**Hand-over after the visit: pneumatic rack and pinion rotary actuator**

The customer rents out turnover and transfer stations for short production runs. Each station needs a double-acting actuator to swing a fixture through half a turn. Hirers treat them roughly, and the customer's depot repairs whatever comes back. They want 200 a year.

**Work**
- At least 180 degrees; a few degrees over do no harm.
- 30 N m at 6 bar. Some hirers' air reaches 10 bar.
- 150 kg on the axis: 1,500 N across the middle of the hub seat, or 1,000 N along the shaft.
- Inertia of 0.1 kg m² swung in 0.5 s, 0.4 in 1 s or 1.6 in 2 s. That leaves 8 J to stop at each end.
- Hirers will soften the stops themselves. Nothing they turn to do so may come out under pressure.
- The fixture rests at the same angle whatever the air pressure, with no more than 1 degree of backlash.
- A million swings between seal changes, from -20 to +80 °C, in workshop dust.

**Fit**
- No longer than 400 mm, no higher than 120 mm, no heavier than 5.5 kg.
- Air: G1/4 to ISO 228.
- Their hubs: 24 mm bore, 40 long, 8 x 7 key to DIN 6885, held by an M8 end screw.
- Their plates: four M8 on 60 x 35 under the base, or four M8 on a 60 square round the shaft. Each has two 6 mm dowels, 56 apart: at mid-length under the base, or 44.5 above the shaft.
- Their magnetic switches must work from outside.

**Repair**
- The depot changes pressure seals with hexagon keys and leaves the output bearings alone.

**Money**
- Works cost up to EUR 400 each, and no more than EUR 5,000 for tooling in all.

We have a general machine shop with assembly benches. Our usual suppliers do castings, extrusions, sheet work, gears, heat treatment, plating, plastics and rubber.

## Design

**What 30 N m at 6 bar asks for**

Seals, guides and teeth take about a seventh of the piston force, an estimate still to be tested. The drive must therefore make 35 N m before friction. At 10 bar the same drive makes two thirds more, and every part in the load path is sized for that.

Stroke is torque radius times π, and each millimetre of it adds two to the length: one in the cylinders and one in the rack. Caps, pistons and housing add 236 mm. Length therefore picks the bore.

| Choice | Option | Result |
|---|---|---|
| Bore | 50 mm | 1,178 N at 6 bar needs a 29.7 mm radius and 93 mm of stroke: 423 mm long, over 400 |
| | **63 mm** | 1,870 N on a 20 mm radius: 37.4 N m, 363 mm long |
| Drive | One piston with a 20 mm rod | The rod takes a tenth of the return area: 28.8 N m after friction, too little |
| | Two racks, above and below | 50 mm cylinders have caps about 65 square, so 130 high, over 120; 40 mm ones fit, but double the tubes, caps and cushions |
| | **One rack between two pistons** | Equal torque both ways, no rod seal |
| Cylinders | Bored in one long body | A scored bore scraps the body; about 1.2 kg heavier than tubes, before any saving on screws |
| | **Separate tubes, tie rods** | Stock tube, freed with one key |
| End stop | Rubber buffer | Air pressure squeezes it, so the rest angle moves |
| | **Metal stop after an air cushion** | Same angle at any pressure |

**Rack and pinion**

The pinion has 20 teeth of module 2. At 10 bar the rack pushes with 3,117 N. On its 20 mm width the pinion's tooth roots see 3,117 / (20 x 2 x 0.32) = 244 MPa, which calls for case-hardened steel.

The teeth also push rack and pinion apart with 3,117 x tan 20° = 1,134 N. A pad behind the rack would need adjusting. Instead, the pistons' guide bands carry this force. At the end of the stroke the nearer band takes 772 N of it, plus 150 N because the teeth pull 8.5 mm off the piston axis. That is 922 / (12 x 60) = 1.3 MPa, little for filled PTFE.

The stroke is 63.5 mm, or 181.9 degrees. Tooth clearances add up to 0.14 mm, or 0.4 degrees. Guide play and tolerances may bring it to 0.8. A standard key can sit 0.066 mm loose in the pinion, 12 mm from the axis, and add 0.3; before release, keys must be picked to fit without play.

**A shaft apart from its pinion**

A pinion cut on the shaft would save a key. But hirers damage the hub seat, and that would then scrap the teeth too. The pinion is separate. Its keyways follow the deep-shaft form, DIN 6885-2, which leaves 4 mm of rim under the teeth; the usual hub keyway would leave about 2.5. At 10 bar the key sees 62,300 / (11.25 x 24 x 1.6) = 144 MPa, under half of C45's yield; its life over a million reversals is still to be worked out.

One 47 mm bore through the housing holds a 6005 bearing in front and a 6204 behind, and lets the 44 mm pinion pass. The bearings' middles are 51 mm apart, and the hub load acts 34 mm in front of the forward one. That bearing sees 1,500 x 85/51 = 2,500 N from the hub and 1,630 N from the teeth at 10 bar. Together these are 4.1 kN, against a static rating of about 6.5 kN. The shaft's bending at the pinion, up to 67,000 / 836 = 80 MPa, is low for tempered 42CrMo4 even if keyway and torque treble it.

An end disc clamps both inner rings and the pinion into one stack. Two covers hold the outer rings with 0.3 mm of end play and take the 1,000 N along the shaft.

**Stopping 8 J**

A 25 mm sleeve on each piston enters a floating seal in the cap and traps air for the last 24 mm. The air leaves past a needle. At 6 bar the cushion must absorb the 8 J and also 1,870 N x 24 mm = 45 J of drive work. Over 63 cm³ that is a mean of 8.4 bar; on a 10 bar supply it is 13. The peak will be higher and must be measured.

The needle turns two turns between its seat and a hollow retainer. A 4 mm key reaches it through the retainer, and can't turn the retainer itself.

**Holding the air in**

At 10 bar the 2.5 mm tube wall sees 1 x 63 / (2 x 2.5) = 12.6 MPa; it yields at about 170. Four M8 tie rods clamp each cap. At 9 N m each pulls about 9 / (0.2 x 0.008) = 5.6 kN, and its share of the pressure is 0.8 kN. The gear chamber is vented, so air only ever presses the pistons onto the rack.

**Made from stock, because of the tooling limit**

A die for the housing alone would break the EUR 5,000 limit. A sand casting would still need every mating face machined. So everything is cut from bar, block and tube.

| Piece | Material | Process, and what it asks of the shape |
|---|---|---|
| Housing | Aluminium 6061-T6, anodised | Milled from block; both bearing seats in one bore |
| End caps (2) | Aluminium 6061-T6, anodised | Milled; all cushion steps open to one side; one part for both ends |
| Tubes (2) | Aluminium 6063-T6 | Honed, hard-anodised cylinder tube; only the ends are turned |
| Pistons (2), magnet covers (2) | Aluminium 6061-T6 | Turned; the magnet's channel opens at the back and is shut by a bonded ring |
| Rack | 42CrMo4 | Milled flat bar, teeth cut, induction hardened |
| Pinion | 16MnCr5 | Turned, broached, hobbed, case-hardened, ground |
| Output shaft | 42CrMo4 | Turned, milled, ground; reliefs at the shoulders |
| Needles, retainers (2 each) | Stainless 303 | Turned; sockets broached |
| End disc | 11SMnPb30, zinc plated | Turned |
| Bearing covers (2) | Aluminium 6061-T6, anodised | Turned, drilled |

Bought: bearings, keys, screws, washers, stainless tie rods, seals, guide bands, magnets and a sintered breather. Seals are nitrile, which suits -20 to +80 °C.

**Hoses and switches**

Each cap has a G1/4 port at the rear, beside its needle: above the caps only 120 - 107 = 13 mm is free, too little for a port valve. Air at the left port turns the shaft clockwise, seen from the output end. The unit has no wiring. The piston magnets work through the aluminium tube, and the customer's switches clamp to a tie rod.

**Assembly and repair**

1. Screw on the rear cover. Build the shaft stack, slide it in from the front and screw on the front cover.
2. Screw the right piston to the rack. Pass the rack in from the right, raised 5 mm to clear the pinion, until the piston meets the housing. With the output key held upright, lower the rack into mesh; this times the swing.
3. Fit the right tube, cap and tie rods, then the left piston, tube and cap.

To change pressure seals, the depot first takes off or props the fixture, which may swing once the air is gone. It vents the air trapped at both ports, then takes out four tie rods at each end and draws off cap and tube. The shaft stays put.

**Check against the brief**

| Target | Verdict |
|---|---|
| 180 degrees | Met with a fitted key: 181.9, less 0.8 of backlash and 1.06 for 0.37 mm of length tolerances, is still just over 180 |
| 30 N m at 6 bar | To be tested: needs about 1,750 of 1,870 N, a thin margin |
| 10 bar | Met by calculation for steady pressure, except the key's life; cushion peaks to be measured against the piston seals' 16 bar |
| 1,500 N across, 1,000 N along | Met by calculation |
| Inertias and times, 8 J | To be tested; heavier fixtures need shock absorbers on the machine |
| Adjusters captive | Missed: the needle's own key can't take it out, but a 6 mm key could still force out the thread-locked retainer. Before release, a stop screw set in from the cap's tube side must catch the needle by a groove and replace the retainer; its room beside the cushion bore and its hold against the needle's key have to be worked out |
| Same rest angle | Met, within the backlash, unless a needle is shut: trapped air then holds the piston off its stop, so before release the needle needs a notch, along its cone and on across the shoulder above, that always bleeds |
| Backlash of 1 degree | To be tested: 0.4 to 0.8 expected with a fitted key, growing as the bands wear |
| A million swings | To be tested: 63.5 km of seal travel |
| -20 to +80 °C, dust | Seals and sealed bearings chosen for it; to be tested |
| 400 long, 120 high | Met: 363 and 107; the ports face the rear, so valves there add no height |
| 5.5 kg | Between 4.5 and 5 estimated; to be weighed with the port valves |
| Air, hub and plate fits | Met: G1/4; 24 h6 seat, 40 long, 8 x 7 key, M8; both M8 patterns, dowels 56 apart |
| Outside switches | Magnets fitted; switching to be tested |
| Seal change | Partly missed: hexagon keys free the piston, tube and cushion seals, but the O-ring inside a piston needs the rack held, refitting a tube takes a fitting sleeve, and the needles' O-rings sit under thread-locked retainers that may need heat. Needles without retainers cure the last; before release, the customer must be asked to accept a rack clamp and a fitting sleeve at the depot |
| EUR 400, tooling EUR 5,000 | Not costed: quotes for 200 a year are needed before release; served by stock tube, identical caps, a single rack and no casting tools |

Two trade-offs remain. The swing can't be adjusted, and there is no brake: a load off the axis moves if the air fails. Holding it is missed: before release, each port needs a pilot-operated check valve that traps the air, with a hand vent for repairs. A valve for 10 bar and -20 to +80 °C has to be found, and the pilot lines worked out, which cross from each port's supply to the other port's valve. How far the load still sinks must be tested. The model doesn't show these changes yet: it still has the needle retainers, and lacks the stop screws, needle notches, fitted keys, check valves and hand vents.

design.py (build123d, millimetres) builds the pieces and their assembly, and ends with product, the parts list, where each made piece names the folder of its shop programs. Its other words: bodies: what moves as one, the first standing still; joins: how the copies of a body hold; joints: a tree, each at 0 in the pose drawn; holds_by: the pair that keeps a setting, or hand, or load; flexible: thin and springy; stops: copies that meet at the end of a range; couples: gears, screws, belts and cables; order: each copy with the way it comes from, and how far; show: about six seconds of the product at work; stands: false if it is held, hung or bolted down; mounted: what a wall, door or bench holds; yearly: how many are made in a year; spec: the ratings, loads, sizes and flows of such a product; drives: what moves each axis; tools: tool points with their payload; tolerances: datums, sizes and fits that matter, by piece. Part 1 of 2:

FILE: design.py
"""Double-acting pneumatic rack and pinion rotary actuator: 63 mm bore, 180 degrees, cushioned at both ends."""
import math

from build123d import *


# Air cylinders
BORE = 63  # honed and hard anodised cylinder tube, H9
AXIS_HEIGHT = 69  # tube axis above the base
TUBE_OD = 68
TUBE_LENGTH = 106.5
TUBE_LEAD = 2  # length of the lead-in for the seals, at each end
TUBE_MOUTH = 65
SPIGOT_D = BORE - 0.08  # slip fit in the tube
SPIGOT_LEAD = 0.6
TUBE_RING = (58, 3)  # O-ring, bore and cord
TUBE_RING_AT = 4.5  # middle of its groove from the tube's seat
TUBE_GROOVE_D = 58.2
TUBE_GROOVE_W = 4
EDGE = 0.7  # chamfer on the outer edges of housing and caps
LEAD = 0.5  # lead-in at bores and pilots
BREAK = 0.3  # broken edges, and the mouths of tapped holes
PITCH = {4: 0.7, 5: 0.8, 6: 1, 8: 1.25, 10: 1.5}  # ISO metric coarse threads
CORE = {4: 3.3, 5: 4.2, 6: 5, 8: 6.8, 10: 8.5}  # their tap drills
DRILL_POINT = 140

# Gearing
MODULE = 2
TEETH = 20
PRESSURE_ANGLE = 20
PINION_BACKLASH = 0.08
RACK_BACKLASH = 0.06
PINION_WIDTH = 34  # takes a key long enough for the reversing torque
PINION_HUB_D = 30  # on each side, against the bearings' inner rings
PINION_HUB_RADIUS = 0.8
PINION_BORE = 22.5  # near the least that takes a key of 8
TOOTH_ROOT_RADIUS = 0.38 * MODULE  # ISO 53 profile A, on pinion and rack
PITCH_R = MODULE * TEETH / 2
TOOTH_PITCH = math.pi * MODULE
RACK_LENGTH = 160.5
RACK_WIDTH = 20
RACK_HEIGHT = 21  # over the teeth
RACK_GAPS = 24
RACK_PITCH_LINE = RACK_HEIGHT / 2 - MODULE  # below the tube axis; held to 0.03 from the pilots' seats, and gauged over pins
RACK_PILOT_D = 14
RACK_PILOT_DEPTH = 4
ROOT_RADIUS = 0.5  # inside corners of the hardened pieces
RACK_THREAD_DEPTH = 29.5
RACK_DRILL_DEPTH = 32
SHAFT_HEIGHT = AXIS_HEIGHT - RACK_PITCH_LINE - PITCH_R

# Housing
HOUSING_LENGTH = 78
HOUSING_DEPTH = 78
HOUSING_HEIGHT = 106
HOUSING_SPIGOT = 9
PASSAGE_D = 39
ROD_HOLE_THREAD = 12
ROD_HOLE_DEPTH = 14  # flat floor, clear of the bearing seats
MOUNT_D = 8
MOUNT_THREAD = 12
MOUNT_DEPTH = 14.5
BASE_PATTERN = (60, 35)  # four M8 in the base
FACE_PATTERN = (60, 60)  # four M8 round the output shaft
DOWEL_D = 6  # two H7 holes in each mounting face locate the unit and take its torque
DOWEL_CORE = 5.8
DOWEL_REAMED = 10
DOWEL_DEPTH = 12
DOWEL_PITCH = 56
DOWEL_HEIGHT = 85  # of the pair in the output face
BREATHER_D = 5  # vents the gear chamber through the rear face
BREATHER_LENGTH = 5
BREATHER_HEIGHT = 84
BREATHER_WELL_D = 13  # sinks it under the face, with room for a socket wrench
BREATHER_WELL = 4.5
VENT_THREAD = 8
VENT_DEPTH = 27

# End caps; pad and tie rod square as ISO 15552
CAP_SIDE = 76
CAP_CORNER = 10
CAP_THICKNESS = 32
CAP_SPIGOT = 9.5
PAD_D = 45
PAD_HEIGHT = 4
ROD_SQUARE = 56.5
ROD_CLEARANCE_D = 9
HEAD_BORE_D = 14.5
HEAD_BORE_DEPTH = 8.5
CUSHION_BORE_D = 26
CUSHION_BORE_DEPTH = 39  # from the spigot's face
LIP_D = 29  # keeps the cushion ring in
LIP_WIDTH = 2
RING_SEAT_D = 33
RING_SEAT_WIDTH = 6.5
STOP_D = 36  # the piston stops on this land; round it the face is relieved for the air
STOP_RELIEF = 0.6
STOP_SLOT = 8  # lets the supply across the land onto the whole piston
PORT_AT = (7.5, 16)  # off the middle, from the tube's seat
PORT_D = 13.157  # G1/4 to ISO 228
PORT_PITCH = 1.337
PORT_CORE = 11.8
PORT_THREAD = 12
PORT_MOUTH = 0.7
PORT_DEPTH = 35  # the tap drill runs on down into the cushion bore
SPOT_D = 22
SPOT_DEPTH = 1.5
NEEDLE_AT = (-12.5, 8.5)
RETAINER_BORE_D = 12
RETAINER_FLANGE = 2
NEEDLE_THREAD_D = 10  # one fine thread takes the needle and, above it, its retainer
NEEDLE_PITCH = 1
NEEDLE_TAP_DEPTH = 15.5
NEEDLE_CORE = 9
NEEDLE_CORE_DEPTH = 17
NEEDLE_BORE_D = 8  # reamed for the O-ring
NEEDLE_MOUTH = 8.8  # its lead-in
NEEDLE_MOUTH_ANGLE = 30
NEEDLE_MOUTH_DEPTH = (NEEDLE_MOUTH - NEEDLE_BORE_D) / 2 / math.tan(math.radians(NEEDLE_MOUTH_ANGLE))
NEEDLE_BORE_DEPTH = 25
NEEDLE_CHAMBER_D = 7.8
NEEDLE_SEAT_DEPTH = 26
NEEDLE_SEAT_D = 3
NEEDLE_WAY_DEPTH = 35
BLEED_D = 2.5  # from the spigot's face to the needle
BLEED_AT = (-13.5, 14)

# Needle retainers: hollow screws, flush with the cap, that stop the needles on opening; a key of 4 reaches the needle through the socket
RETAINER_D = RETAINER_BORE_D - 0.1
RETAINER_SOCKET = 6
RETAINER_LENGTH = 7.5
RETAINER_NECK_D = 8.6
RETAINER_NECK = 1.5
THREAD_CHAMFER = 0.7

# Cushion needles
NEEDLE_TRAVEL = 2  # from the seat to the retainer, where the cone opens as much as the bleed passage
NEEDLE_LIFT = 1.5  # off its seat, as drawn
NEEDLE_TOP = RETAINER_LENGTH + NEEDLE_TRAVEL - NEEDLE_LIFT  # below the cap's face
NEEDLE_HEAD = 4.5
NEEDLE_SOCKET_AF = 4
NEEDLE_SOCKET = 3
NEEDLE_PILOT = 4
NEEDLE_BODY_D = NEEDLE_BORE_D - 0.1
NEEDLE_BODY_END = 13.2
NEEDLE_RING = (5.5, 1.5)
NEEDLE_RING_AT = 11.2  # it stays in the reamed bore, above the bleed passage, over the whole travel
NEEDLE_GROOVE_D = 5.6
NEEDLE_GROOVE_W = 2
NEEDLE_STEM_D = 5.5
NEEDLE_CRUSH = 0.2  # the stem lands this much after the cone has shut, and takes the key's force
NEEDLE_TIP_D = 1.4
NEEDLE_CONE = 20  # half angle
NEEDLE_SLOPE = 2 * math.tan(math.radians(NEEDLE_CONE))
NEEDLE_STEM_END = NEEDLE_SEAT_DEPTH - NEEDLE_LIFT - NEEDLE_TOP - NEEDLE_CRUSH
NEEDLE_CONE_D = NEEDLE_SEAT_D + NEEDLE_CRUSH * NEEDLE_SLOPE
NEEDLE_LENGTH = NEEDLE_STEM_END + (NEEDLE_CONE_D - NEEDLE_TIP_D) / NEEDLE_SLOPE

# Tie rods: ISO 4762 screws that seat on their heads, with 10 of thread in the housing and 2 more free
ROD_D = 8
ROD_LENGTH = 140

# Pistons, measured from the face that meets the rack
PISTON_D = 62.2
PISTON_THICKNESS = 24
PISTON_FRONT_D = 58
PISTON_PILOT_D = RACK_PILOT_D - 0.03
PISTON_PILOT = 3.5
PISTON_HOLE_D = 10.2
CHANNEL_ID = 46  # for the magnet, under the piston's solid rim
CHANNEL_OD = 57
CHANNEL_FROM = 4
CHANNEL_TO = 9.2
CHANNEL_MOUTH_ID = 44  # a closed channel can't be cut: it is milled from the back, and shut by a ring that is bonded in on this step
MAGNET_COVER_ID = CHANNEL_MOUTH_ID + 0.06
MAGNET_COVER_OD = CHANNEL_OD - 0.06
MAGNET_COVER_THICKNESS = 3.8
MAGNET = (46.5, 56.5, 5)
BAND_TAPE = 1.5
BAND_WIDTH = 12
BAND_GROOVE_W = BAND_WIDTH + 0.3
BAND_OD = BORE - 0.08
BAND_ID = BAND_OD - 2 * BAND_TAPE
BAND_GAP = 2
SEAL_AT = 15.5
BAND_AT = SEAL_AT / 2
SEAL_ID = 53
SEAL_GROOVE_W = 4.5
SEAL_WIDTH = 4
SCREW_RING = (10, 2)
SCREW_RING_AT = 12.5
SCREW_GROOVE_D = 13.2
SCREW_GROOVE_W = 2.6
SLEEVE_D = 25
SLEEVE_LENGTH = 35.5
SLEEVE_BORE = 20.4
SLEEVE_FLOOR = 31
NOSE_D = 21.4
NOSE_LENGTH = 6
PISTON_SCREW_D = 10
PISTON_SCREW_LENGTH = 60
PISTON_SCREW_THREAD = 26
WASHER = (10.5, 20, 2)  # ISO 7089

# Shaft and bearings
BEARING_OD = 47
FRONT_ID, FRONT_WIDTH, FRONT_RINGS = 25, 12, (32, 40.6)  # 6005-2RS C3: bore, width, and the shoulders of inner and outer ring
REAR_ID, REAR_WIDTH, REAR_RINGS = 20, 14, (28.6, 39)  # 6204-2RS C3
STACK = 32  # from the middle to a bearing's outer face
PINION_LENGTH = 2 * STACK - FRONT_WIDTH - REAR_WIDTH  # over its hubs
PINION_AT = (REAR_WIDTH - FRONT_WIDTH) / 2
CLAMP_GAP = 0.7  # the shaft's end and steps stop short, so that the end disc clamps both inner rings and the pinion
FRONT_SEAT_D = FRONT_ID + 0.01  # k5 to m5; the shaft steps down to the rear, so that each part passes only over its own seat
REAR_SEAT_D = REAR_ID + 0.01
PINION_SEAT_D = PINION_BORE - 0.01
SEAT_LEAD = 0.4
FRONT_STEP = STACK - FRONT_WIDTH + CLAMP_GAP
REAR_STEP = REAR_WIDTH - STACK + CLAMP_GAP
COLLAR_D = 30
COLLAR_LENGTH = 8
OUTPUT_D = 24  # h6, with a DIN 6885 keyway
OUTPUT_LENGTH = 40
UNDERCUT_W = 2  # grinding reliefs at the shoulders
UNDERCUT = 0.3
SHAFT_REAR = -STACK + CLAMP_GAP
SHAFT_FRONT = STACK + COLLAR_LENGTH + OUTPUT_LENGTH
KEY_W, KEY_H, KEY_LENGTH = 8, 7, 32  # DIN 6885 A
SHAFT_KEYWAY_W = KEY_W - 0.03  # P9: the keys sit tight
PINION_KEY_FLOOR = PINION_BORE / 2 - 5.4
PINION_KEYWAY_TOP = PINION_BORE / 2 + 1.7
OUTPUT_KEY_FLOOR = OUTPUT_D / 2 - 4
OUTPUT_KEY_AT = SHAFT_FRONT - OUTPUT_LENGTH / 2
KEYS = ((PINION_AT, PINION_KEY_FLOOR), (OUTPUT_KEY_AT, OUTPUT_KEY_FLOOR))
RELIEFS = ((REAR_SEAT_D, REAR_STEP - UNDERCUT_W / 2), (PINION_SEAT_D, FRONT_STEP - UNDERCUT_W / 2), (FRONT_SEAT_D, STACK - UNDERCUT_W / 2),
           (OUTPUT_D, STACK + COLLAR_LENGTH + UNDERCUT_W / 2))
HUB_SCREW_D = 8  # tapped in the output end, for the screw that keeps the user's hub on
HUB_THREAD_DEPTH = 16
HUB_DRILL_DEPTH = 20
DISC_D = 30
DISC_THICKNESS = 6
DISC_PILOT = 2.5
DISC_RECESS_D = 11
DISC_RECESS_DEPTH = 3
DISC_PILOT_D = DISC_RECESS_D - 0.06
DISC_HOLE_D = 6.6
SHAFT_SCREW_D = 6  # the central screw stands at the shaft's rear end, where a key reaches it and it has a disc to clamp
SHAFT_SCREW_LENGTH = 20
SHAFT_THREAD_DEPTH = 16
SHAFT_DRILL_DEPTH = 19
HEAD_RATIO = 2.24  # head of an ISO 10642 screw, in diameters

# Bearing covers
COVER_D = 68
COVER_THICKNESS = 3.7
COVER_RECESS = 4  # cover and screw heads stay under the mounting face
COVER_RECESS_D = COVER_D + 0.4
END_PLAY = 0.3
COVER_PILOT_D = BEARING_OD - 0.05
COVER_SEAT = HOUSING_DEPTH / 2 - COVER_RECESS
COVER_PILOT = COVER_SEAT - STACK - END_PLAY / 2
COVER_RELIEF_D = 41  # clear of the bearing's seal and inner ring
COVER_RELIEF = 1.5
COVER_HOLE_D = 30.8
COVER_PCD = 57
COVER_SCREW_D = 4
COVER_SCREW_LENGTH = 12
COVER_CLEARANCE_D = 4.5
COVER_THREAD = 10
COVER_DRILL = 12

# What follows from these
CAP_SEAT = HOUSING_LENGTH / 2 + TUBE_LENGTH
STROKE = 2 * (CAP_SEAT - CAP_SPIGOT - PISTON_THICKNESS) - RACK_LENGTH
MM_PER_DEGREE = math.radians(PITCH_R)
SWING = STROKE / MM_PER_DEGREE
PISTON_AREA = math.pi * BORE**2 / 4
RATED_BAR, HIGHEST_BAR = 6, 10
CUSHION_JOULES = 8
SWING_SECONDS = (0.5, 1, 2)


def out(distance):
    return Pos(0, 0, distance)


def corners(a, b):
    """The four corners of a rectangular hole pattern."""
    return [(u * a / 2, v * b / 2) for u, v in ((1, 1), (-1, 1), (-1, -1), (1, -1))]


ROD_HOLES = corners(ROD_SQUARE, ROD_SQUARE)
COVER_HOLES = corners(*[COVER_PCD * math.cos(math.radians(45))] * 2)
BASE_DOWELS = [(0, way * DOWEL_PITCH / 2) for way in (-1, 1)]
FACE_DOWELS = [(DOWEL_HEIGHT - SHAFT_HEIGHT, way * DOWEL_PITCH / 2) for way in (-1, 1)]


def half_section(*points):
    """Sketch of a turned shape through (diameter, z) points, to be revolved about Z."""
    with BuildSketch(Plane.XZ) as sketch:
        with BuildLine():
            Polyline([(d / 2, z) for d, z in points], close=True)
        make_face()
    return sketch.sketch


def band(inner, outer, middle, width):
    """Sketch of a plain ring or groove."""
    return half_section((inner, middle - width / 2), (outer, middle - width / 2), (outer, middle + width / 2), (inner, middle + width / 2))


def stepped_hole(*steps, lead=LEAD, pointed=True):
    """Cutter for a hole that goes down from z = 0 in (diameter, depth) steps, with a chamfered mouth and a drill's point."""
    points, top = [(0, 0)] + [(steps[0][0] + 2 * lead, 0)] * bool(lead), lead
    for d, depth in steps:
        points += [(d, -top), (d, -depth)]
        top = depth
    points.append((0, -top - pointed * steps[-1][0] / 2 / math.tan(math.radians(DRILL_POINT / 2))))
    with BuildPart() as hole:
        revolve(half_section(*points), Axis.Z)
    return hole.part


def tapped_hole(d, thread, depth, pointed=True):
    return stepped_hole((d, thread), (CORE[d], depth), lead=BREAK, pointed=pointed)


def spigot(length, way=1):
    """The spigot that a tube slips over, with its O-ring groove; it rises from z = 0."""
    with BuildPart() as part:
        revolve(half_section((0, 0), (SPIGOT_D, 0), (SPIGOT_D, way * (length - SPIGOT_LEAD)), (SPIGOT_D - 2 * SPIGOT_LEAD, way * length), (0, way * length)), Axis.Z)
        revolve(band(TUBE_GROOVE_D, BORE, way * TUBE_RING_AT, TUBE_GROOVE_W), Axis.Z, mode=Mode.SUBTRACT)
    return part.part


def hexagon(across_flats, z):
    with BuildSketch(Plane.XY.offset(z)) as sketch:
        RegularPolygon(across_flats / 2, 6, major_radius=False)
    return sketch.sketch


# Frames: z points out along each tube (left, right) and along each end of the shaft (front, rear)
ENDS = [Location(Plane((0, 0, AXIS_HEIGHT), x_dir=(0, way, 0), z_dir=(way, 0, 0))) for way in (-1, 1)]
SIDES = [Location(Plane((0, 0, SHAFT_HEIGHT), x_dir=(0, 0, 1), z_dir=(0, way, 0))) for way in (-1, 1)]
CAP_TOP = Pos(0, CAP_SIDE / 2, 0)
UPRIGHT = Rot(-90, 0, 0)
PORT = CAP_TOP * Pos(PORT_AT[0], 0, PORT_AT[1]) * UPRIGHT
NEEDLE = CAP_TOP * Pos(NEEDLE_AT[0], 0, NEEDLE_AT[1]) * UPRIGHT
BREATHER = Pos(0, HOUSING_DEPTH / 2 - BREATHER_WELL, BREATHER_HEIGHT) * UPRIGHT
TURNED_OVER = Rot(180, 0, 0)


def make_housing():
    with BuildPart() as housing:
        with BuildSketch(Plane.YZ) as outline:
            Rectangle(HOUSING_DEPTH, HOUSING_HEIGHT, align=(Align.CENTER, Align.MIN))
            chamfer(outline.vertices(), EDGE)
        extrude(amount=HOUSING_LENGTH / 2, both=True)
        chamfer([edge for face in housing.faces().filter_by(Axis.X) for edge in face.edges()], EDGE)
        end_faces = [end * Pos(0, 0, HOUSING_LENGTH / 2) for end in ENDS]
        with Locations(*end_faces):
            add(spigot(HOUSING_SPIGOT))
            with Locations(*ROD_HOLES):
                add(tapped_hole(ROD_D, ROD_HOLE_THREAD, ROD_HOLE_DEPTH, pointed=False), mode=Mode.SUBTRACT)
            with Locations((0, 0, HOUSING_SPIGOT)):  # rack passage
                add(stepped_hole((PASSAGE_D, HOUSING_LENGTH / 2 + HOUSING_SPIGOT), pointed=False), mode=Mode.SUBTRACT)
        with Locations(*[side * Pos(0, 0, HOUSING_DEPTH / 2) for side in SIDES]):
            add(stepped_hole((COVER_RECESS_D, COVER_RECESS), lead=BREAK, pointed=False), mode=Mode.SUBTRACT)
            with Locations((0, 0, -COVER_RECESS)):  # one bore is both bearing seats and the pinion's pocket
                add(stepped_hole((BEARING_OD, COVER_SEAT), pointed=False), mode=Mode.SUBTRACT)
                with Locations(*COVER_HOLES):
                    add(tapped_hole(COVER_SCREW_D, COVER_THREAD, COVER_DRILL), mode=Mode.SUBTRACT)
        with Locations(*[TURNED_OVER * Pos(x, y) for x, y in corners(*BASE_PATTERN)], *[SIDES[0] * Pos(x, y, HOUSING_DEPTH / 2) for x, y in corners(*FACE_PATTERN)]):
            add(tapped_hole(MOUNT_D, MOUNT_THREAD, MOUNT_DEPTH), mode=Mode.SUBTRACT)
        with Locations(*[TURNED_OVER * Pos(x, y) for x, y in BASE_DOWELS], *[SIDES[0] * Pos(x, y, HOUSING_DEPTH / 2) for x, y in FACE_DOWELS]):
            add(stepped_hole((DOWEL_D, DOWEL_REAMED), (DOWEL_CORE, DOWEL_DEPTH), lead=BREAK), mode=Mode.SUBTRACT)
        with Locations(BREATHER):
            add(tapped_hole(BREATHER_D, VENT_THREAD, VENT_DEPTH), mode=Mode.SUBTRACT)
            with Locations(out(BREATHER_WELL)):
                add(stepped_hole((BREATHER_WELL_D, BREATHER_WELL), lead=BREAK, pointed=False), mode=Mode.SUBTRACT)
    return housing.part


def make_end_cap():
    """z = 0 is the tube's seat; the port faces +y."""
    with BuildPart() as cap:
        with BuildSketch():
            RectangleRounded(CAP_SIDE, CAP_SIDE, CAP_CORNER)
        extrude(amount=CAP_THICKNESS)
        chamfer([edge for face in cap.faces().filter_by(Axis.Z) for edge in face.edges()], EDGE)
        with BuildSketch(Plane.XY.offset(CAP_THICKNESS)):
            Circle(PAD_D / 2)
        extrude(amount=PAD_HEIGHT)
        chamfer(cap.faces().sort_by(Axis.Z)[-1].edges(), BREAK)
        add(spigot(CAP_SPIGOT - STOP_RELIEF, -1))
        with BuildSketch():
            Circle(STOP_D / 2)
        extrude(amount=-CAP_SPIGOT)
        with BuildSketch(Plane.XY.offset(-CAP_SPIGOT)):
            Rectangle(BORE, STOP_SLOT)
        extrude(amount=STOP_RELIEF, mode=Mode.SUBTRACT)
        with Locations(Pos(0, 0, -CAP_SPIGOT) * TURNED_OVER):
            add(stepped_hole((LIP_D, LIP_WIDTH), (RING_SEAT_D, LIP_WIDTH + RING_SEAT_WIDTH), (CUSHION_BORE_D, CUSHION_BORE_DEPTH), pointed=False), mode=Mode.SUBTRACT)
            with Locations((BLEED_AT[0], -BLEED_AT[1])):
                add(stepped_hole((BLEED_D, CAP_SPIGOT + NEEDLE_AT[1]), lead=0), mode=Mode.SUBTRACT)
        with Locations(*[(x, y, CAP_THICKNESS) for x, y in ROD_HOLES]):
            add(stepped_hole((HEAD_BORE_D, HEAD_BORE_DEPTH), (ROD_CLEARANCE_D, CAP_THICKNESS), lead=BREAK, pointed=False), mode=Mode.SUBTRACT)
        with Locations(PORT):
            add(stepped_hole((SPOT_D, SPOT_DEPTH), lead=0, pointed=False), mode=Mode.SUBTRACT)
            with Locations((0, 0, -SPOT_DEPTH)):
                add(stepped_hole((PORT_D, PORT_THREAD), (PORT_CORE, PORT_DEPTH), lead=PORT_MOUTH), mode=Mode.SUBTRACT)
        with Locations(NEEDLE):
            add(stepped_hole((RETAINER_BORE_D, RETAINER_FLANGE), (NEEDLE_THREAD_D, NEEDLE_TAP_DEPTH), (NEEDLE_CORE, NEEDLE_CORE_DEPTH), (NEEDLE_BORE_D, NEEDLE_BORE_DEPTH),
                             (NEEDLE_CHAMBER_D, NEEDLE_SEAT_DEPTH), (NEEDLE_SEAT_D, NEEDLE_WAY_DEPTH), lead=BREAK), mode=Mode.SUBTRACT)
            with Locations((0, 0, -NEEDLE_CORE_DEPTH)):
                Cone(NEEDLE_BORE_D / 2, NEEDLE_MOUTH / 2, NEEDLE_MOUTH_DEPTH, align=(Align.CENTER, Align.CENTER, Align.MAX), mode=Mode.SUBTRACT)
    return cap.part


def make_tube():
    with BuildPart() as tube:
        revolve(half_section((TUBE_MOUTH, 0), (TUBE_OD, 0), (TUBE_OD, TUBE_LENGTH), (TUBE_MOUTH, TUBE_LENGTH), (BORE, TUBE_LENGTH - TUBE_LEAD), (BORE, TUBE_LEAD)), Axis.Z)
    return tube.part


def make_needle_retainer():
    """z = 0 is its top."""
    neck = RETAINER_FLANGE + RETAINER_NECK
    with BuildPart() as retainer:
        revolve(half_section((0, 0), (RETAINER_D - 2 * BREAK, 0), (RETAINER_D, -BREAK), (RETAINER_D, -RETAINER_FLANGE), (RETAINER_NECK_D, -RETAINER_FLANGE), (RETAINER_NECK_D, -neck),
                             (NEEDLE_THREAD_D, -neck), (NEEDLE_THREAD_D, THREAD_CHAMFER - RETAINER_LENGTH), (NEEDLE_THREAD_D - 2 * THREAD_CHAMFER, -RETAINER_LENGTH), (0, -RETAINER_LENGTH)), Axis.Z)
        add(stepped_hole((RETAINER_SOCKET, RETAINER_LENGTH), lead=BREAK, pointed=False), mode=Mode.SUBTRACT)
        extrude(hexagon(RETAINER_SOCKET, 0), amount=-RETAINER_LENGTH, mode=Mode.SUBTRACT)
    return retainer.part


def make_cushion_needle():
    """z = 0 is the top of its threaded head."""
    ends = NEEDLE_THREAD_D - 2 * THREAD_CHAMFER
    with BuildPart() as needle:
        revolve(half_section((0, 0), (ends, 0), (NEEDLE_THREAD_D, -THREAD_CHAMFER), (NEEDLE_THREAD_D, THREAD_CHAMFER - NEEDLE_HEAD), (ends, -NEEDLE_HEAD), (NEEDLE_BODY_D, -NEEDLE_HEAD),
                             (NEEDLE_BODY_D, BREAK - NEEDLE_BODY_END), (NEEDLE_BODY_D - 2 * BREAK, -NEEDLE_BODY_END), (NEEDLE_STEM_D, -NEEDLE_BODY_END), (NEEDLE_STEM_D, -NEEDLE_STEM_END),
                             (NEEDLE_CONE_D, -NEEDLE_STEM_END), (NEEDLE_TIP_D, -NEEDLE_LENGTH), (0, -NEEDLE_LENGTH)), Axis.Z)
        revolve(band(NEEDLE_GROOVE_D, NEEDLE_BORE_D, -NEEDLE_RING_AT, NEEDLE_GROOVE_W), Axis.Z, mode=Mode.SUBTRACT)
        add(stepped_hole((NEEDLE_SOCKET_AF, NEEDLE_PILOT), lead=BREAK), mode=Mode.SUBTRACT)
        extrude(hexagon(NEEDLE_SOCKET_AF, 0), amount=-NEEDLE_SOCKET, mode=Mode.SUBTRACT)
    return needle.part


def make_piston():
    """Piston and cushion sleeve in one; z = 0 meets the rack."""
    tip, step = PISTON_THICKNESS + SLEEVE_LENGTH, SEAL_AT + SEAL_GROOVE_W
    with BuildPart() as piston:
        revolve(half_section((PISTON_HOLE_D, -PISTON_PILOT), (PISTON_PILOT_D - 2 * LEAD, -PISTON_PILOT), (PISTON_PILOT_D, LEAD - PISTON_PILOT), (PISTON_PILOT_D, 0),
                             (PISTON_D - 2 * LEAD, 0), (PISTON_D, LEAD), (PISTON_D, SEAL_AT), (PISTON_FRONT_D, SEAL_AT), (PISTON_FRONT_D, PISTON_THICKNESS - LEAD),
                             (PISTON_FRONT_D - 2 * LEAD, PISTON_THICKNESS), (SLEEVE_D, PISTON_THICKNESS), (SLEEVE_D, tip - NOSE_LENGTH), (NOSE_D, tip), (SLEEVE_BORE, tip),
                             (SLEEVE_BORE, SLEEVE_FLOOR), (PISTON_HOLE_D + 2 * LEAD, SLEEVE_FLOOR), (PISTON_HOLE_D, SLEEVE_FLOOR - LEAD)), Axis.Z)
        revolve(band(BAND_ID, BORE, BAND_AT, BAND_GROOVE_W), Axis.Z, mode=Mode.SUBTRACT)
        revolve(half_section((CHANNEL_MOUTH_ID - 2 * BREAK, 0), (CHANNEL_OD + 2 * BREAK, 0), (CHANNEL_OD, BREAK), (CHANNEL_OD, CHANNEL_TO), (CHANNEL_ID, CHANNEL_TO),
                             (CHANNEL_ID, CHANNEL_FROM), (CHANNEL_MOUTH_ID, CHANNEL_FROM), (CHANNEL_MOUTH_ID, BREAK)), Axis.Z, mode=Mode.SUBTRACT)
        revolve(band(SEAL_ID, BORE, step - SEAL_GROOVE_W / 2, SEAL_GROOVE_W), Axis.Z, mode=Mode.SUBTRACT)
        revolve(band(0, SCREW_GROOVE_D, SCREW_RING_AT, SCREW_GROOVE_W), Axis.Z, mode=Mode.SUBTRACT)
    return piston.part


def make_magnet_cover():
    """Shuts the magnet in, and props the rim over it."""
    with BuildPart() as cover:
        revolve(band(MAGNET_COVER_ID, MAGNET_COVER_OD, MAGNET_COVER_THICKNESS / 2, MAGNET_COVER_THICKNESS), Axis.Z)
        chamfer(cover.edges().filter_by(GeomType.CIRCLE), BREAK)
    return cover.part


def make_rack():
    """About the tube axis, teeth down. Each end keeps a full land round the piston's pilot"""
    slope = math.tan(math.radians(PRESSURE_ANGLE))
    half_gap = TOOTH_PITCH / 4 + RACK_BACKLASH / 2
    with BuildPart() as rack:
        Box(RACK_LENGTH, RACK_WIDTH, RACK_HEIGHT)
        with BuildSketch(Plane.XZ) as gaps:
            with Locations((0, -RACK_PITCH_LINE)), GridLocations(TOOTH_PITCH, 0, RACK_GAPS, 1):
                Polygon(*[(way * (half_gap - slope * z), z) for way, z in ((-1, -MODULE), (1, -MODULE), (1, 1.25 * MODULE), (-1, 1.25 * MODULE))], align=None)
            fillet(gaps.vertices().group_by(Axis.Y)[-1], TOOTH_ROOT_RADIUS)
        extrude(amount=RACK_WIDTH, both=True, mode=Mode.SUBTRACT)
        with Locations(*[Rot(0, angle, 0) * Pos(0, 0, RACK_LENGTH / 2) for angle in (-90, 90)]):
            add(stepped_hole((RACK_PILOT_D, RACK_PILOT_DEPTH), (PISTON_SCREW_D, RACK_THREAD_DEPTH), (CORE[PISTON_SCREW_D], RACK_DRILL_DEPTH)), mode=Mode.SUBTRACT)
        floors = rack.edges().filter_by(GeomType.CIRCLE).filter_by(lambda e: math.isclose(e.radius, RACK_PILOT_D / 2) and abs(e.arc_center.X) < RACK_LENGTH / 2 - 1)
        fillet(floors, ROOT_RADIUS)
    return rack.part


def tooth_gap():
    """Sketch of one gap between involute flanks, on the +x axis."""
    alpha = math.radians(PRESSURE_ANGLE)
    base, root, rim = PITCH_R * math.cos(alpha), PITCH_R - 1.25 * MODULE, PITCH_R + 1.2 * MODULE
    at_base = (TOOTH_PITCH / 2 + PINION_BACKLASH) / (2 * PITCH_R) - (math.tan(alpha) - alpha)
    rolls = [math.sqrt((rim / base) ** 2 - 1) * k / 6 for k in range(7)]
    flank = [Vector(base * math.hypot(1, t), 0).rotate(Axis.Z, math.degrees(at_base + t - math.atan(t))) for t in rolls]
    foot = Vector(root, 0).rotate(Axis.Z, math.degrees(at_base))
    with BuildSketch() as gap:
        with BuildLine():
            Line((root, 0), foot)
            Line(foot, flank[0])
            Spline(flank)
            Line(flank[-1], (rim, 0))
            mirror(about=Plane.XZ)
        make_face()
        fillet(gap.vertices().filter_by(lambda v: abs(v.Y) > 0.1 and v.X < root), TOOTH_ROOT_RADIUS)
    return gap.sketch


def make_pinion():
    """The keyway points along +x."""
    with BuildPart() as pinion:
        Cylinder(PITCH_R + MODULE, PINION_WIDTH)
        chamfer(pinion.edges().filter_by(GeomType.CIRCLE), LEAD)
        Cylinder(PINION_HUB_D / 2, PINION_LENGTH)
        fillet(pinion.edges().filter_by(GeomType.CIRCLE).group_by(SortBy.RADIUS)[0].sort_by(Axis.Z)[1:3], PINION_HUB_RADIUS)
        with BuildSketch():
            with PolarLocations(0, TEETH):
                add(tooth_gap())
        extrude(amount=PINION_WIDTH, both=True, mode=Mode.SUBTRACT)
        with Locations(*[turn * Pos(0, 0, PINION_LENGTH / 2) for turn in (Rot(), TURNED_OVER)]):
            add(stepped_hole((PINION_BORE, PINION_LENGTH / 2), pointed=False), mode=Mode.SUBTRACT)
        with BuildSketch():
            RectangleRounded(PINION_KEYWAY_TOP, KEY_W, ROOT_RADIUS, align=(Align.MIN, Align.CENTER))
        extrude(amount=PINION_WIDTH, both=True, mode=Mode.SUBTRACT)
    return pinion.part


def key_place(at, floor):
    """A key's underside on the shaft: z out along the shaft's +x, the length along the shaft."""
    return Location(Plane((floor, 0, at), x_dir=(0, 0, 1), z_dir=(1, 0, 0)))


def make_output_shaft():
    """z = 0 is the housing's middle, +z the output end; the keyways face +x."""
    collar = STACK + COLLAR_LENGTH
    steps = ((REAR_SEAT_D, SHAFT_REAR, REAR_STEP), (PINION_SEAT_D, REAR_STEP, FRONT_STEP), (FRONT_SEAT_D, FRONT_STEP, STACK))
    seats = [corner for d, start, end in steps for corner in ((d - 2 * SEAT_LEAD, start), (d, start + SEAT_LEAD), (d, end))]
    with BuildPart() as shaft:
        revolve(half_section((0, SHAFT_REAR), *seats, (COLLAR_D, STACK), (COLLAR_D, collar - LEAD), (COLLAR_D - 2 * LEAD, collar), (OUTPUT_D, collar),
                             (OUTPUT_D, SHAFT_FRONT - LEAD), (OUTPUT_D - 2 * LEAD, SHAFT_FRONT), (0, SHAFT_FRONT)), Axis.Z)
        for d, at in RELIEFS:
            revolve(band(d - 2 * UNDERCUT, COLLAR_D, at, UNDERCUT_W), Axis.Z, mode=Mode.SUBTRACT)
        for key in KEYS:
            with BuildSketch(key_place(*key)):
                SlotOverall(KEY_LENGTH, SHAFT_KEYWAY_W)
            extrude(amount=KEY_H, mode=Mode.SUBTRACT)
        with Locations(out(SHAFT_FRONT)):
            add(stepped_hole((HUB_SCREW_D, HUB_THREAD_DEPTH), (CORE[HUB_SCREW_D], HUB_DRILL_DEPTH), lead=2 * LEAD), mode=Mode.SUBTRACT)
        with Locations(out(SHAFT_REAR) * TURNED_OVER):
            add(stepped_hole((DISC_RECESS_D, DISC_RECESS_DEPTH), (SHAFT_SCREW_D, SHAFT_THREAD_DEPTH), (CORE[SHAFT_SCREW_D], SHAFT_DRILL_DEPTH)), mode=Mode.SUBTRACT)
    return shaft.part


def make_end_disc():
    """z = 0 is the face that clamps."""
    with BuildPart() as disc:
        revolve(half_section((0, -DISC_PILOT), (DISC_PILOT_D - 2 * BREAK, -DISC_PILOT), (DISC_PILOT_D, BREAK - DISC_PILOT), (DISC_PILOT_D, 0), (DISC_D - 2 * BREAK, 0), (DISC_D, BREAK),
                             (DISC_D, DISC_THICKNESS - LEAD), (DISC_D - 2 * LEAD, DISC_THICKNESS), (0, DISC_THICKNESS)), Axis.Z)
        with Locations((0, 0, DISC_THICKNESS)):
            CounterSinkHole(DISC_HOLE_D / 2, HEAD_RATIO * SHAFT_SCREW_D / 2, counter_sink_angle=90)
    return disc.part


def make_bearing_cover():
    """z = 0 lies on the floor of the housing's recess."""
    floor = COVER_RELIEF - COVER_PILOT
    with BuildPart() as cover:
        revolve(half_section((COVER_RELIEF_D, -COVER_PILOT), (COVER_PILOT_D - 2 * LEAD, -COVER_PILOT), (COVER_PILOT_D, LEAD - COVER_PILOT), (COVER_PILOT_D, 0), (COVER_D - 2 * BREAK, 0),
                             (COVER_D, BREAK), (COVER_D, COVER_THICKNESS - BREAK), (COVER_D - 2 * BREAK, COVER_THICKNESS), (COVER_HOLE_D + 2 * LEAD, COVER_THICKNESS),
                             (COVER_HOLE_D, COVER_THICKNESS - LEAD), (COVER_HOLE_D, floor), (COVER_RELIEF_D, floor)), Axis.Z)
        with Locations(*[(x, y, COVER_THICKNESS) for x, y in COVER_HOLES]):
            CounterSinkHole(COVER_CLEARANCE_D / 2, HEAD_RATIO * COVER_SCREW_D / 2, counter_sink_angle=90)
    return cover.part


# Bought parts
def make_ring(inner, outer, length):
    with BuildPart() as ring:
        revolve(band(inner, outer, length / 2, length), Axis.Z)
    return ring.part


def make_bearing_outer(width, inner, outer):
    """Outer ring with its balls and seals."""
    with BuildPart() as ring:
        revolve(band(outer, BEARING_OD, width / 2, width), Axis.Z)
        revolve(band(inner + 0.1, outer, width / 2, width - 0.6), Axis.Z)
    return ring.part


def make_o_ring(bore, cord):
    with BuildPart() as ring:
        Torus((bore + cord) / 2, cord / 2)
    return ring.part


def make_piston_seal():
    """U-cup with its heel on z = 0; both lips stand out by what they are pressed in."""
    w, inner, outer = SEAL_WIDTH, SEAL_ID, BORE
    with BuildPart() as seal:
        revolve(half_section((inner + 0.2, 0), (outer - 0.8, 0), (outer - 0.6, 0.4 * w), (outer + 0.7, 0.85 * w), (outer - 0.4, w), (outer - 2.4, w), (outer - 4.2, 0.5 * w),
                             (inner + 4.2, 0.5 * w), (inner + 2.4, w), (inner + 0.4, w), (inner - 0.7, 0.85 * w), (inner + 0.2, 0.4 * w)), Axis.Z)
    return seal.part


def make_cushion_ring():
    """Floating seal, free to turn, back on z = 0: it seats there against the trapped air, and lifts to let the supply by."""
    length = RING_SEAT_WIDTH - 0.4
    with BuildPart() as ring:
        revolve(half_section((SLEEVE_D + 0.3, 0), (RING_SEAT_D - 2.4, 0), (RING_SEAT_D - 1, -1), (RING_SEAT_D - 1, -length), (LIP_D - 0.4, -length), (LIP_D - 1, -length - 1),
                             (SLEEVE_D + 1, -length - 1), (SLEEVE_D + 0.6, -length / 2 - 1), (SLEEVE_D - 1.4, -length / 2), (SLEEVE_D + 0.3, -1.5)), Axis.Z)
        with BuildSketch(Plane.XY.offset(1 - length)):  # notches between its feet, for the air that passes
            with PolarLocations(LIP_D / 2, 6):
                Rectangle(RING_SEAT_D - SLEEVE_D, 4)
        extrude(amount=-2, mode=Mode.SUBTRACT)
    return ring.part


def make_split_ring(inner, outer, width, gap):
    with BuildPart() as ring:
        revolve(band(inner, outer, 0, width), Axis.Z)
        Box(outer, gap, 2 * width, align=(Align.MIN, Align.CENTER, Align.CENTER), mode=Mode.SUBTRACT)
    return ring.part


def make_piston_screw():
    """DIN 7984 low head: 16 x 6, socket 7."""
    d, length = PISTON_SCREW_D, PISTON_SCREW_LENGTH
    with BuildPart() as screw:
        revolve(half_section((0, -length), (d - 1.2, -length), (d, 0.6 - length), (d, 0), (16, 0), (16, 5.4), (14.8, 6), (0, 6)), Axis.Z)
        extrude(hexagon(7, 6), amount=-4.5, mode=Mode.SUBTRACT)
    return screw.part


def make_tie_rod():
    """ISO 4762: head 13 x 8, socket 6."""
    d, length = ROD_D, ROD_LENGTH
    with BuildPart() as screw:
        revolve(half_section((0, -length), (d - 1.2, -length), (d, 0.6 - length), (d, 0), (13, 0), (13, 7.2), (11.6, 8), (0, 8)), Axis.Z)
        with Locations(out(8)):
            add(stepped_hole((6, 4.4), pointed=False), mode=Mode.SUBTRACT)
        extrude(hexagon(6, 8), amount=-4.4, mode=Mode.SUBTRACT)
    return screw.part


def make_countersunk_screw(d, length, socket):
    """ISO 10642."""
    head = HEAD_RATIO * d
    with BuildPart() as screw:
        revolve(half_section((0, -length), (0.8 * d, -length), (d, 0.1 * d - length), (d, (d - head) / 2), (head, 0), (0, 0)), Axis.Z)
        extrude(hexagon(socket, 0), amount=-0.44 * d, mode=Mode.SUBTRACT)
    return screw.part


def make_key():
    with BuildPart() as key:
        with BuildSketch():
            SlotOverall(KEY_LENGTH, KEY_W)
        extrude(amount=KEY_H)
        chamfer([edge for face in key.faces().filter_by(Axis.Z) for edge in face.edges()], BREAK)
    return key.part


def make_breather():
    """Flat silencer: a porous disc in a hexagon of 8, on a hollow M5 thread."""
    with BuildPart() as breather:
        extrude(hexagon(8, 0), amount=3)
        revolve(half_section((0, 4), (6, 4), (7, 3), (7, 0), (BREATHER_D, 0), (BREATHER_D, -BREATHER_LENGTH), (0, -BREATHER_LENGTH)), Axis.Z)
        with Locations(out(-BREATHER_LENGTH) * TURNED_OVER):
            add(stepped_hole((2.5, BREATHER_LENGTH + 2), lead=0), mode=Mode.SUBTRACT)
    return breather.part

SHIFT = Pos(-STROKE / 2, 0, 0)
CAPS = [end * out(CAP_SEAT) * Rot(0, 0, turn) for end, turn in zip(ENDS, (90, -90))]  # ports and needles face the rear: above the caps there is no room for valves
PISTONS = [SHIFT * end * out(RACK_LENGTH / 2) for end in ENDS]
SHAFT = SIDES[0] * Rot(0, 0, SWING / 2 - 90)
DISC = SHAFT * TURNED_OVER * out(STACK)
COVERS = [side * out(COVER_SEAT) for side in SIDES]

if __name__ == "__main__":
    cap, tube, rod, needle, retainer = make_end_cap(), make_tube(), make_tie_rod(), make_cushion_needle(), make_needle_retainer()
    piston, magnet_cover, key, cover = make_piston(), make_magnet_cover(), make_key(), make_bearing_cover()
    tube_ring, needle_ring, screw_ring = make_o_ring(*TUBE_RING), make_o_ring(*NEEDLE_RING), make_o_ring(*SCREW_RING)
    cushion_ring, seal, washer, piston_screw = make_cushion_ring(), make_piston_seal(), make_ring(*WASHER), make_piston_screw()
    guide_band, magnet = make_split_ring(BAND_ID, BAND_OD, BAND_WIDTH, BAND_GAP), make_ring(*MAGNET)
    shaft_screw, cover_screw = make_countersunk_screw(SHAFT_SCREW_D, SHAFT_SCREW_LENGTH, 4), make_countersunk_screw(COVER_SCREW_D, COVER_SCREW_LENGTH, 2.5)
    assembly = Compound(children=[
        Location() * make_housing(),  # Housing-1
        BREATHER * make_breather(),  # Breather-1
        *[end * out(HOUSING_LENGTH / 2) * tube for end in ENDS],  # Cylinder tube
        *[place * cap for place in CAPS],  # End cap
        *[end * out(HOUSING_LENGTH / 2 + TUBE_RING_AT) * tube_ring for end in ENDS],  # Tube O-ring
        *[place * out(-TUBE_RING_AT) * tube_ring for place in CAPS],  # Tube O-ring
        *[place * out(LIP_WIDTH + RING_SEAT_WIDTH - CAP_SPIGOT) * cushion_ring for place in CAPS],  # Cushion seal
        *[place * NEEDLE * out(-NEEDLE_TOP) * needle for place in CAPS],  # Cushion needle
        *[place * NEEDLE * out(-NEEDLE_TOP - NEEDLE_RING_AT) * needle_ring for place in CAPS],  # Needle O-ring
        *[place * NEEDLE * retainer for place in CAPS],  # Needle retainer
        *[place * Pos(x, y, CAP_THICKNESS - HEAD_BORE_DEPTH) * rod for place in CAPS for x, y in ROD_HOLES],  # Tie rod
        SHIFT * Pos(0, 0, AXIS_HEIGHT) * make_rack(),  # Rack-1
        *[place * piston for place in PISTONS],  # Piston
        *[place * out(CHANNEL_TO - MAGNET[2]) * magnet for place in PISTONS],  # Magnet band
        *[place * out(CHANNEL_FROM - MAGNET_COVER_THICKNESS) * magnet_cover for place in PISTONS],  # Magnet cover
        *[place * out(BAND_AT) * guide_band for place in PISTONS],  # Guide band
        *[place * out(SEAL_AT) * seal for place in PISTONS],  # Piston seal
        *[place * out(SCREW_RING_AT) * screw_ring for place in PISTONS],  # Piston O-ring
        *[place * out(SLEEVE_FLOOR) * washer for place in PISTONS],  # Piston washer
        *[place * out(SLEEVE_FLOOR + WASHER[2]) * piston_screw for place in PISTONS],  # Piston screw
        SHAFT * make_output_shaft(),  # Output shaft-1
        SHAFT * out(PINION_AT) * make_pinion(),  # Pinion-1
        *[SHAFT * key_place(*at) * key for at in KEYS],  # Parallel key
        SHAFT * out(STACK - FRONT_WIDTH) * make_ring(FRONT_ID, FRONT_RINGS[0], FRONT_WIDTH),  # Bearing inner ring-1
        SIDES[0] * out(STACK - FRONT_WIDTH) * make_bearing_outer(FRONT_WIDTH, *FRONT_RINGS),  # Bearing outer ring-1
        SHAFT * out(-STACK) * make_ring(REAR_ID, REAR_RINGS[0], REAR_WIDTH),  # Rear bearing inner ring-1
        SIDES[1] * out(STACK - REAR_WIDTH) * make_bearing_outer(REAR_WIDTH, *REAR_RINGS),  # Rear bearing outer ring-1
        DISC * make_end_disc(),  # End disc-1
        DISC * out(DISC_THICKNESS) * shaft_screw,  # Shaft screw-1
        *[place * cover for place in COVERS],  # Bearing cover
        *[place * Pos(x, y, COVER_THICKNESS) * cover_screw for place in COVERS for x, y in COVER_HOLES],  # Cover screw
    ])


def point(place):
    return list(place.position)


def thread(male, d, pitch, start, end):
    return {"male": male, "d": d, "pitch": pitch, "from": point(start), "to": point(end)}


def tapped(place, d, top, depth, pitch=None):
    return thread(False, d, pitch or PITCH[d], place * out(-top), place * out(-depth))


def copies(name, *numbers):
    return [f"{name}-{n}" for n in numbers]


def fit(d, z, size, **more):
    """A round face about a piece's z axis."""
    return {"at": [-d / 2, 0, z], "size": size, **more}


def held(d, z, within):
    """A face square to a piece's z axis, held to its first datum."""
    return {"at": [0, d / 2, z], "place": within}


def flanks(x, width, z):
    """Both flanks of a keyway that faces +x."""
    return [{"at": [x, way * width / 2, z], "place": 0.015} for way in (-1, 1)]


def limits(datums, *features):
    return {"general": "ISO 2768-mK", "datums": datums, "features": list(features)}


def put(names, way, travel):
    return {"put": names, "from": way, "travel": travel}


FRONT, REAR, UP = [0, -1, 0], [0, 1, 0], [0, 0, 1]
WAYS = {1: [-1, 0, 0], 2: [1, 0, 0]}  # outward along the left and the right cylinder
INWARD = {1: WAYS[2], 2: WAYS[1]}
RED = "#b01c28 anodised aluminium"
FORCE_PER_BAR = PISTON_AREA / 10  # N
TORQUE_PER_BAR = FORCE_PER_BAR * PITCH_R / 1000  # N m
NEEDLE_SHUT = -360 * NEEDLE_LIFT / NEEDLE_PITCH
NEEDLE_OPEN = 360 * (NEEDLE_TRAVEL - NEEDLE_LIFT) / NEEDLE_PITCH
FRONT_BEARING = {"bought": "ball bearing 6005-2RS C3, 25 x 47 x 12, sealed on both sides", "material": "bearing steel 100Cr6", "finish": "bright steel"}
REAR_BEARING = {**FRONT_BEARING, "bought": "ball bearing 6204-2RS C3, 20 x 47 x 14, sealed on both sides"}
CYLINDERS = ((1, "left"), (2, "right"))
HUB_MIDDLE = point(SHAFT * out(OUTPUT_KEY_AT))


def piston_steps(n):
    """One piston, onto a rack that is held by its flat sides."""
    way = WAYS[n]
    return [
        {"group": f"piston {n}", "steps": [
            {"put": [f"Piston-{n}"]},
            put([f"Magnet band-{n}"], INWARD[n], 15),
            put([f"Magnet cover-{n}"], INWARD[n], 10),  # with retaining compound on both its seats
            put([f"Piston O-ring-{n}"], INWARD[n], 20),
            {"put": [f"Guide band-{n}"], "in_place": "opened"},
            put([f"Piston seal-{n}"], way, 50)]},
        put([f"@piston {n}"], way, 30),
        put([f"Piston washer-{n}"], way, 35),
        put([f"Piston screw-{n}"], way, 95)]  # greased where it passes the O-ring, 30 N m


def cylinder_steps(n):
    """Tube, cap and tie rods of one side."""
    way = WAYS[n]
    return [
        put([f"Cylinder tube-{n}"], way, 140),  # its bore greased; a split fitting sleeve leads the seal's lip in
        {"group": f"needle {n}", "steps": [{"put": [f"Cushion needle-{n}"]}, put([f"Needle O-ring-{n}"], FRONT, 12)]},
        {"group": f"cap {n}", "steps": [
            {"put": [f"End cap-{n}"]},
            put([f"Cushion seal-{n}"], INWARD[n], 15),
            put([f"Tube O-ring-{n + 2}"], INWARD[n], 12),
            put([f"@needle {n}"], REAR, 32),
            put([f"Needle retainer-{n}"], REAR, 10)]},  # 5 N m, with high-strength thread lock
        put([f"@cap {n}"], way, 45),
        put(copies("Tie rod", *range(4 * n - 3, 4 * n + 1)), way, ROD_LENGTH + 10)]  # threads waxed; crosswise, 9 N m


product = {
    "name": "Pneumatic rack and pinion rotary actuator, 63 mm bore, 180 degrees",
    "yearly": 200,
    "pieces": {
        "Housing": {"folder": "housing", "material": "aluminium 6061-T6", "finish": RED,
                    "threads": [tapped(end * Pos(x, y, HOUSING_LENGTH / 2), ROD_D, 0, ROD_HOLE_THREAD) for end in ENDS for x, y in ROD_HOLES]},
        "End cap": {"folder": "end_cap", "material": "aluminium 6061-T6", "finish": RED,
                    "threads": [tapped(NEEDLE, NEEDLE_THREAD_D, RETAINER_FLANGE, NEEDLE_TAP_DEPTH, NEEDLE_PITCH), tapped(PORT, PORT_D, SPOT_DEPTH, SPOT_DEPTH + PORT_THREAD, PORT_PITCH)]},
        "Cylinder tube": {"folder": "cylinder_tube", "material": "aluminium 6063-T6", "finish": "natural anodised aluminium"},
        "Cushion needle": {"folder": "cushion_needle", "material": "stainless steel 303", "finish": "stainless steel",
                           "threads": [thread(True, NEEDLE_THREAD_D, NEEDLE_PITCH, out(-NEEDLE_HEAD), out(0))]},
        "Needle retainer": {"folder": "needle_retainer", "material": "stainless steel 303", "finish": "stainless steel",
                            "threads": [thread(True, NEEDLE_THREAD_D, NEEDLE_PITCH, out(-RETAINER_LENGTH), out(-RETAINER_FLANGE - RETAINER_NECK))]},
        "Piston": {"folder": "piston", "material": "aluminium 6061-T6", "finish": "aluminium"},
        "Magnet cover": {"folder": "magnet_cover", "material": "aluminium 6061-T6", "finish": "aluminium"},
        "Rack": {"folder": "rack", "material": "alloy steel 42CrMo4", "finish": "bright steel"},
        "Pinion": {"folder": "pinion", "material": "case-hardening steel 16MnCr5", "finish": "bright steel"},
        "Output shaft": {"folder": "output_shaft", "material": "alloy steel 42CrMo4", "finish": "bright steel"},
        "End disc": {"folder": "end_disc", "material": "free-cutting steel 11SMnPb30", "finish": "zinc steel"},
        "Bearing cover": {"folder": "bearing_cover", "material": "aluminium 6061-T6", "finish": "natural anodised aluminium"},
        "Bearing inner ring": {**FRONT_BEARING, "grams": 25},
        "Bearing outer ring": {**FRONT_BEARING, "grams": 55},
        "Rear bearing inner ring": {**REAR_BEARING, "grams": 32},
        "Rear bearing outer ring": {**REAR_BEARING, "grams": 74},
        "Tie rod": {"bought": "ISO4762 M8x140", "material": "stainless steel 304", "finish": "stainless steel"},
        "Parallel key": {"bought": "parallel key DIN6885 A 8 x 7 x 32, steel C45", "material": "steel C45", "finish": "bright steel", "grams": 13},
        "Shaft screw": {"bought": "ISO10642 M6x20", "finish": "zinc steel"},
        "Cover screw": {"bought": "ISO10642 M4x12", "finish": "zinc steel"},
        "Piston screw": {"bought": "low head socket cap screw DIN 7984 M10 x 60, class 08.8, with thread lock patch", "material": "bolt steel 23MnB4", "finish": "zinc steel", "grams": 45,
                         "threads": [thread(True, PISTON_SCREW_D, PITCH[PISTON_SCREW_D], out(-PISTON_SCREW_LENGTH), out(PISTON_SCREW_THREAD - PISTON_SCREW_LENGTH))]},
        "Piston washer": {"bought": "ISO7089 M10"},
        "Tube O-ring": {"bought": "ORING 58x3", "material": "rubber NBR"},
        "Piston O-ring": {"bought": "ORING 10x2", "material": "rubber NBR"},
        "Needle O-ring": {"bought": "ORING 5.5x1.5", "material": "rubber NBR"},
        "Piston seal": {"bought": "pneumatic piston seal 63 x 53 x 4, U-cup, NBR, 16 bar", "material": "rubber NBR", "finish": "black rubber", "grams": 3},
        "Cushion seal": {"bought": "pneumatic cushioning seal 25 x 33 x 7 with check function, NBR", "material": "rubber NBR", "finish": "light grey rubber", "grams": 3},
        "Guide band": {"bought": "slit piston guide band for a 63 bore, carbon-filled PTFE tape 12 x 1.5 (+0/-0.05)", "material": "PTFE", "finish": "light grey plastic", "grams": 7, "flexible": True},
        # The magnet band is mostly ferrite, three times as dense as plain nitrile
        "Magnet band": {"bought": "piston magnet ring 56.5 x 46.5 x 5, ferrite bonded in nitrile", "material": "rubber NBR", "finish": "dark grey rubber", "grams": 15},
        "Breather": {"bought": "flat breather silencer M5, porous sintered bronze", "material": "sintered bronze", "finish": "bronze", "grams": 2,
                     "threads": [thread(True, BREATHER_D, PITCH[BREATHER_D], out(0), out(-BREATHER_LENGTH))]},
    },
    "bodies": {
        "frame": ["Housing-1"],
        "rack": ["Rack-1", *[f"{name}-{n}" for n in WAYS for name in ("Piston", "Magnet band", "Magnet cover", "Guide band", "Piston seal", "Piston O-ring", "Piston washer", "Piston screw")]],
        "shaft": ["Output shaft-1", "Pinion-1", "End disc-1", "Shaft screw-1", "Parallel key-1", "Parallel key-2", "Bearing inner ring-1", "Rear bearing inner ring-1"],
        "left needle": ["Cushion needle-1", "Needle O-ring-1"],
        "right needle": ["Cushion needle-2", "Needle O-ring-2"],
    },
    # The keys are only tapped into their P9 keyways; the pinion and the user's hub shut them in
    "joins": [*[[name, "Output shaft-1", "press"] for name in ("Parallel key-1", "Parallel key-2", "Bearing inner ring-1", "Rear bearing inner ring-1")],
              *[[f"Magnet cover-{n}", f"Piston-{n}", "glue"] for n in WAYS]],
    "joints": [
        {"name": "swing", "type": "hinge", "on": "frame", "moves": "shaft", "at": [0, 0, SHAFT_HEIGHT], "axis": REAR, "range": [0, SWING]},
        {"name": "stroke", "type": "slide", "on": "frame", "moves": "rack", "at": [0, 0, AXIS_HEIGHT], "axis": WAYS[2], "range": [0, STROKE]},
        *[{"name": f"{side} cushion", "type": "screw", "pitch": NEEDLE_PITCH, "on": "frame", "moves": f"{side} needle", "at": point(CAPS[n - 1] * NEEDLE), "axis": REAR,
           "range": [NEEDLE_SHUT, NEEDLE_OPEN], "holds_by": [f"Needle O-ring-{n}", f"End cap-{n}"]} for n, side in CYLINDERS],
    ],
    "stops": [{"joint": "stroke", "at": 0, "between": ["Piston-1", "End cap-1"]}, {"joint": "stroke", "at": STROKE, "between": ["Piston-2", "End cap-2"]},
              *[{"joint": f"{side} cushion", "at": at, "between": [f"Cushion needle-{n}", f"{name}-{n}"]}
                for n, side in CYLINDERS for at, name in ((NEEDLE_SHUT, "End cap"), (NEEDLE_OPEN, "Needle retainer"))]],
    "couples": [{"follows": "swing", "drive": "stroke", "ratio": 1 / MM_PER_DEGREE, "between": ["Pinion-1", "Rack-1"]}],
    # Supply: filtered air at 2 to 10 bar from the machine's 5/2 valve, 0.2 litres swept in a swing. Seen from the output end, the left port turns the shaft clockwise.
    # The unit has no electrics; the magnets work switches that the user clamps to a tie rod.
    # Forces are pressure times area, of which seals, PTFE bands and teeth, all greased, take about a seventh; the right cylinder drives the return in the same way
    "drives": [{"joint": "stroke", "by": ["Cylinder tube-1", "Piston-1"], "rated": round(RATED_BAR * FORCE_PER_BAR), "peak": round(HIGHEST_BAR * FORCE_PER_BAR), "speed": STROKE / SWING_SECONDS[0]}],
    # The payload is the shaft's load rating: 1,500 N across the middle of its seat, or 1,000 N along it. Off the axis the shaft lifts 30 N m at 6 bar.
    # What may be swung is limited by its inertia, since a cushion stops 8 J: 0.1 kg m2 in 0.5 s, 0.4 in 1 s, 1.6 in 2 s; more needs shock absorbers on the machine.
    "tools": [{"on": "Output shaft-1", "at": HUB_MIDDLE, "payload_kg": 150}],
    "order": [
        {"put": ["Housing-1"]},
        put(["Breather-1"], REAR, 10),
        put(["Bearing cover-2"], REAR, 15),
        put(copies("Cover screw", 5, 6, 7, 8), REAR, 18),  # all eight with thread lock
        {"group": "shaft", "steps": [
            {"put": ["Output shaft-1"]},
            put(["Bearing inner ring-1", "Bearing outer ring-1"], REAR, 70),
            put(["Parallel key-1"], UP, 10),
            put(["Pinion-1"], REAR, 55),
            put(["Rear bearing inner ring-1", "Rear bearing outer ring-1"], REAR, 18),
            put(["End disc-1"], REAR, 10),
            put(["Shaft screw-1"], REAR, 25)]},  # with thread lock, 8 N m
        put(["@shaft"], FRONT, 85),
        put(["Bearing cover-1"], FRONT, 55),
        put(copies("Cover screw", 1, 2, 3, 4), FRONT, 18),
        put(["Parallel key-2"], UP, 10),  # a slotted fixture holds it straight up until both pistons are in their tubes
        put(["Tube O-ring-1"], WAYS[1], 12),
        put(["Tube O-ring-2"], WAYS[2], 12),
        {"group": "rack", "steps": [{"put": ["Rack-1"]}, *piston_steps(2)]},
        # Greased, and in above the pinion until the piston meets the housing's spigot: that stop and the key time the mesh as the rack is lowered
        {"put": ["@rack"], "path": [[0, 0, 2.5 * MODULE], [RACK_LENGTH + 10, 0, 0]]},
        *cylinder_steps(2),
        *piston_steps(1),  # the rack now stands 64 out of the housing, where a gripper takes the screw's torque
        *cylinder_steps(1),
    ],
    "show": [{"move": {"stroke": to}, "seconds": 1.5} for to in (STROKE, 0, STROKE, 0)],
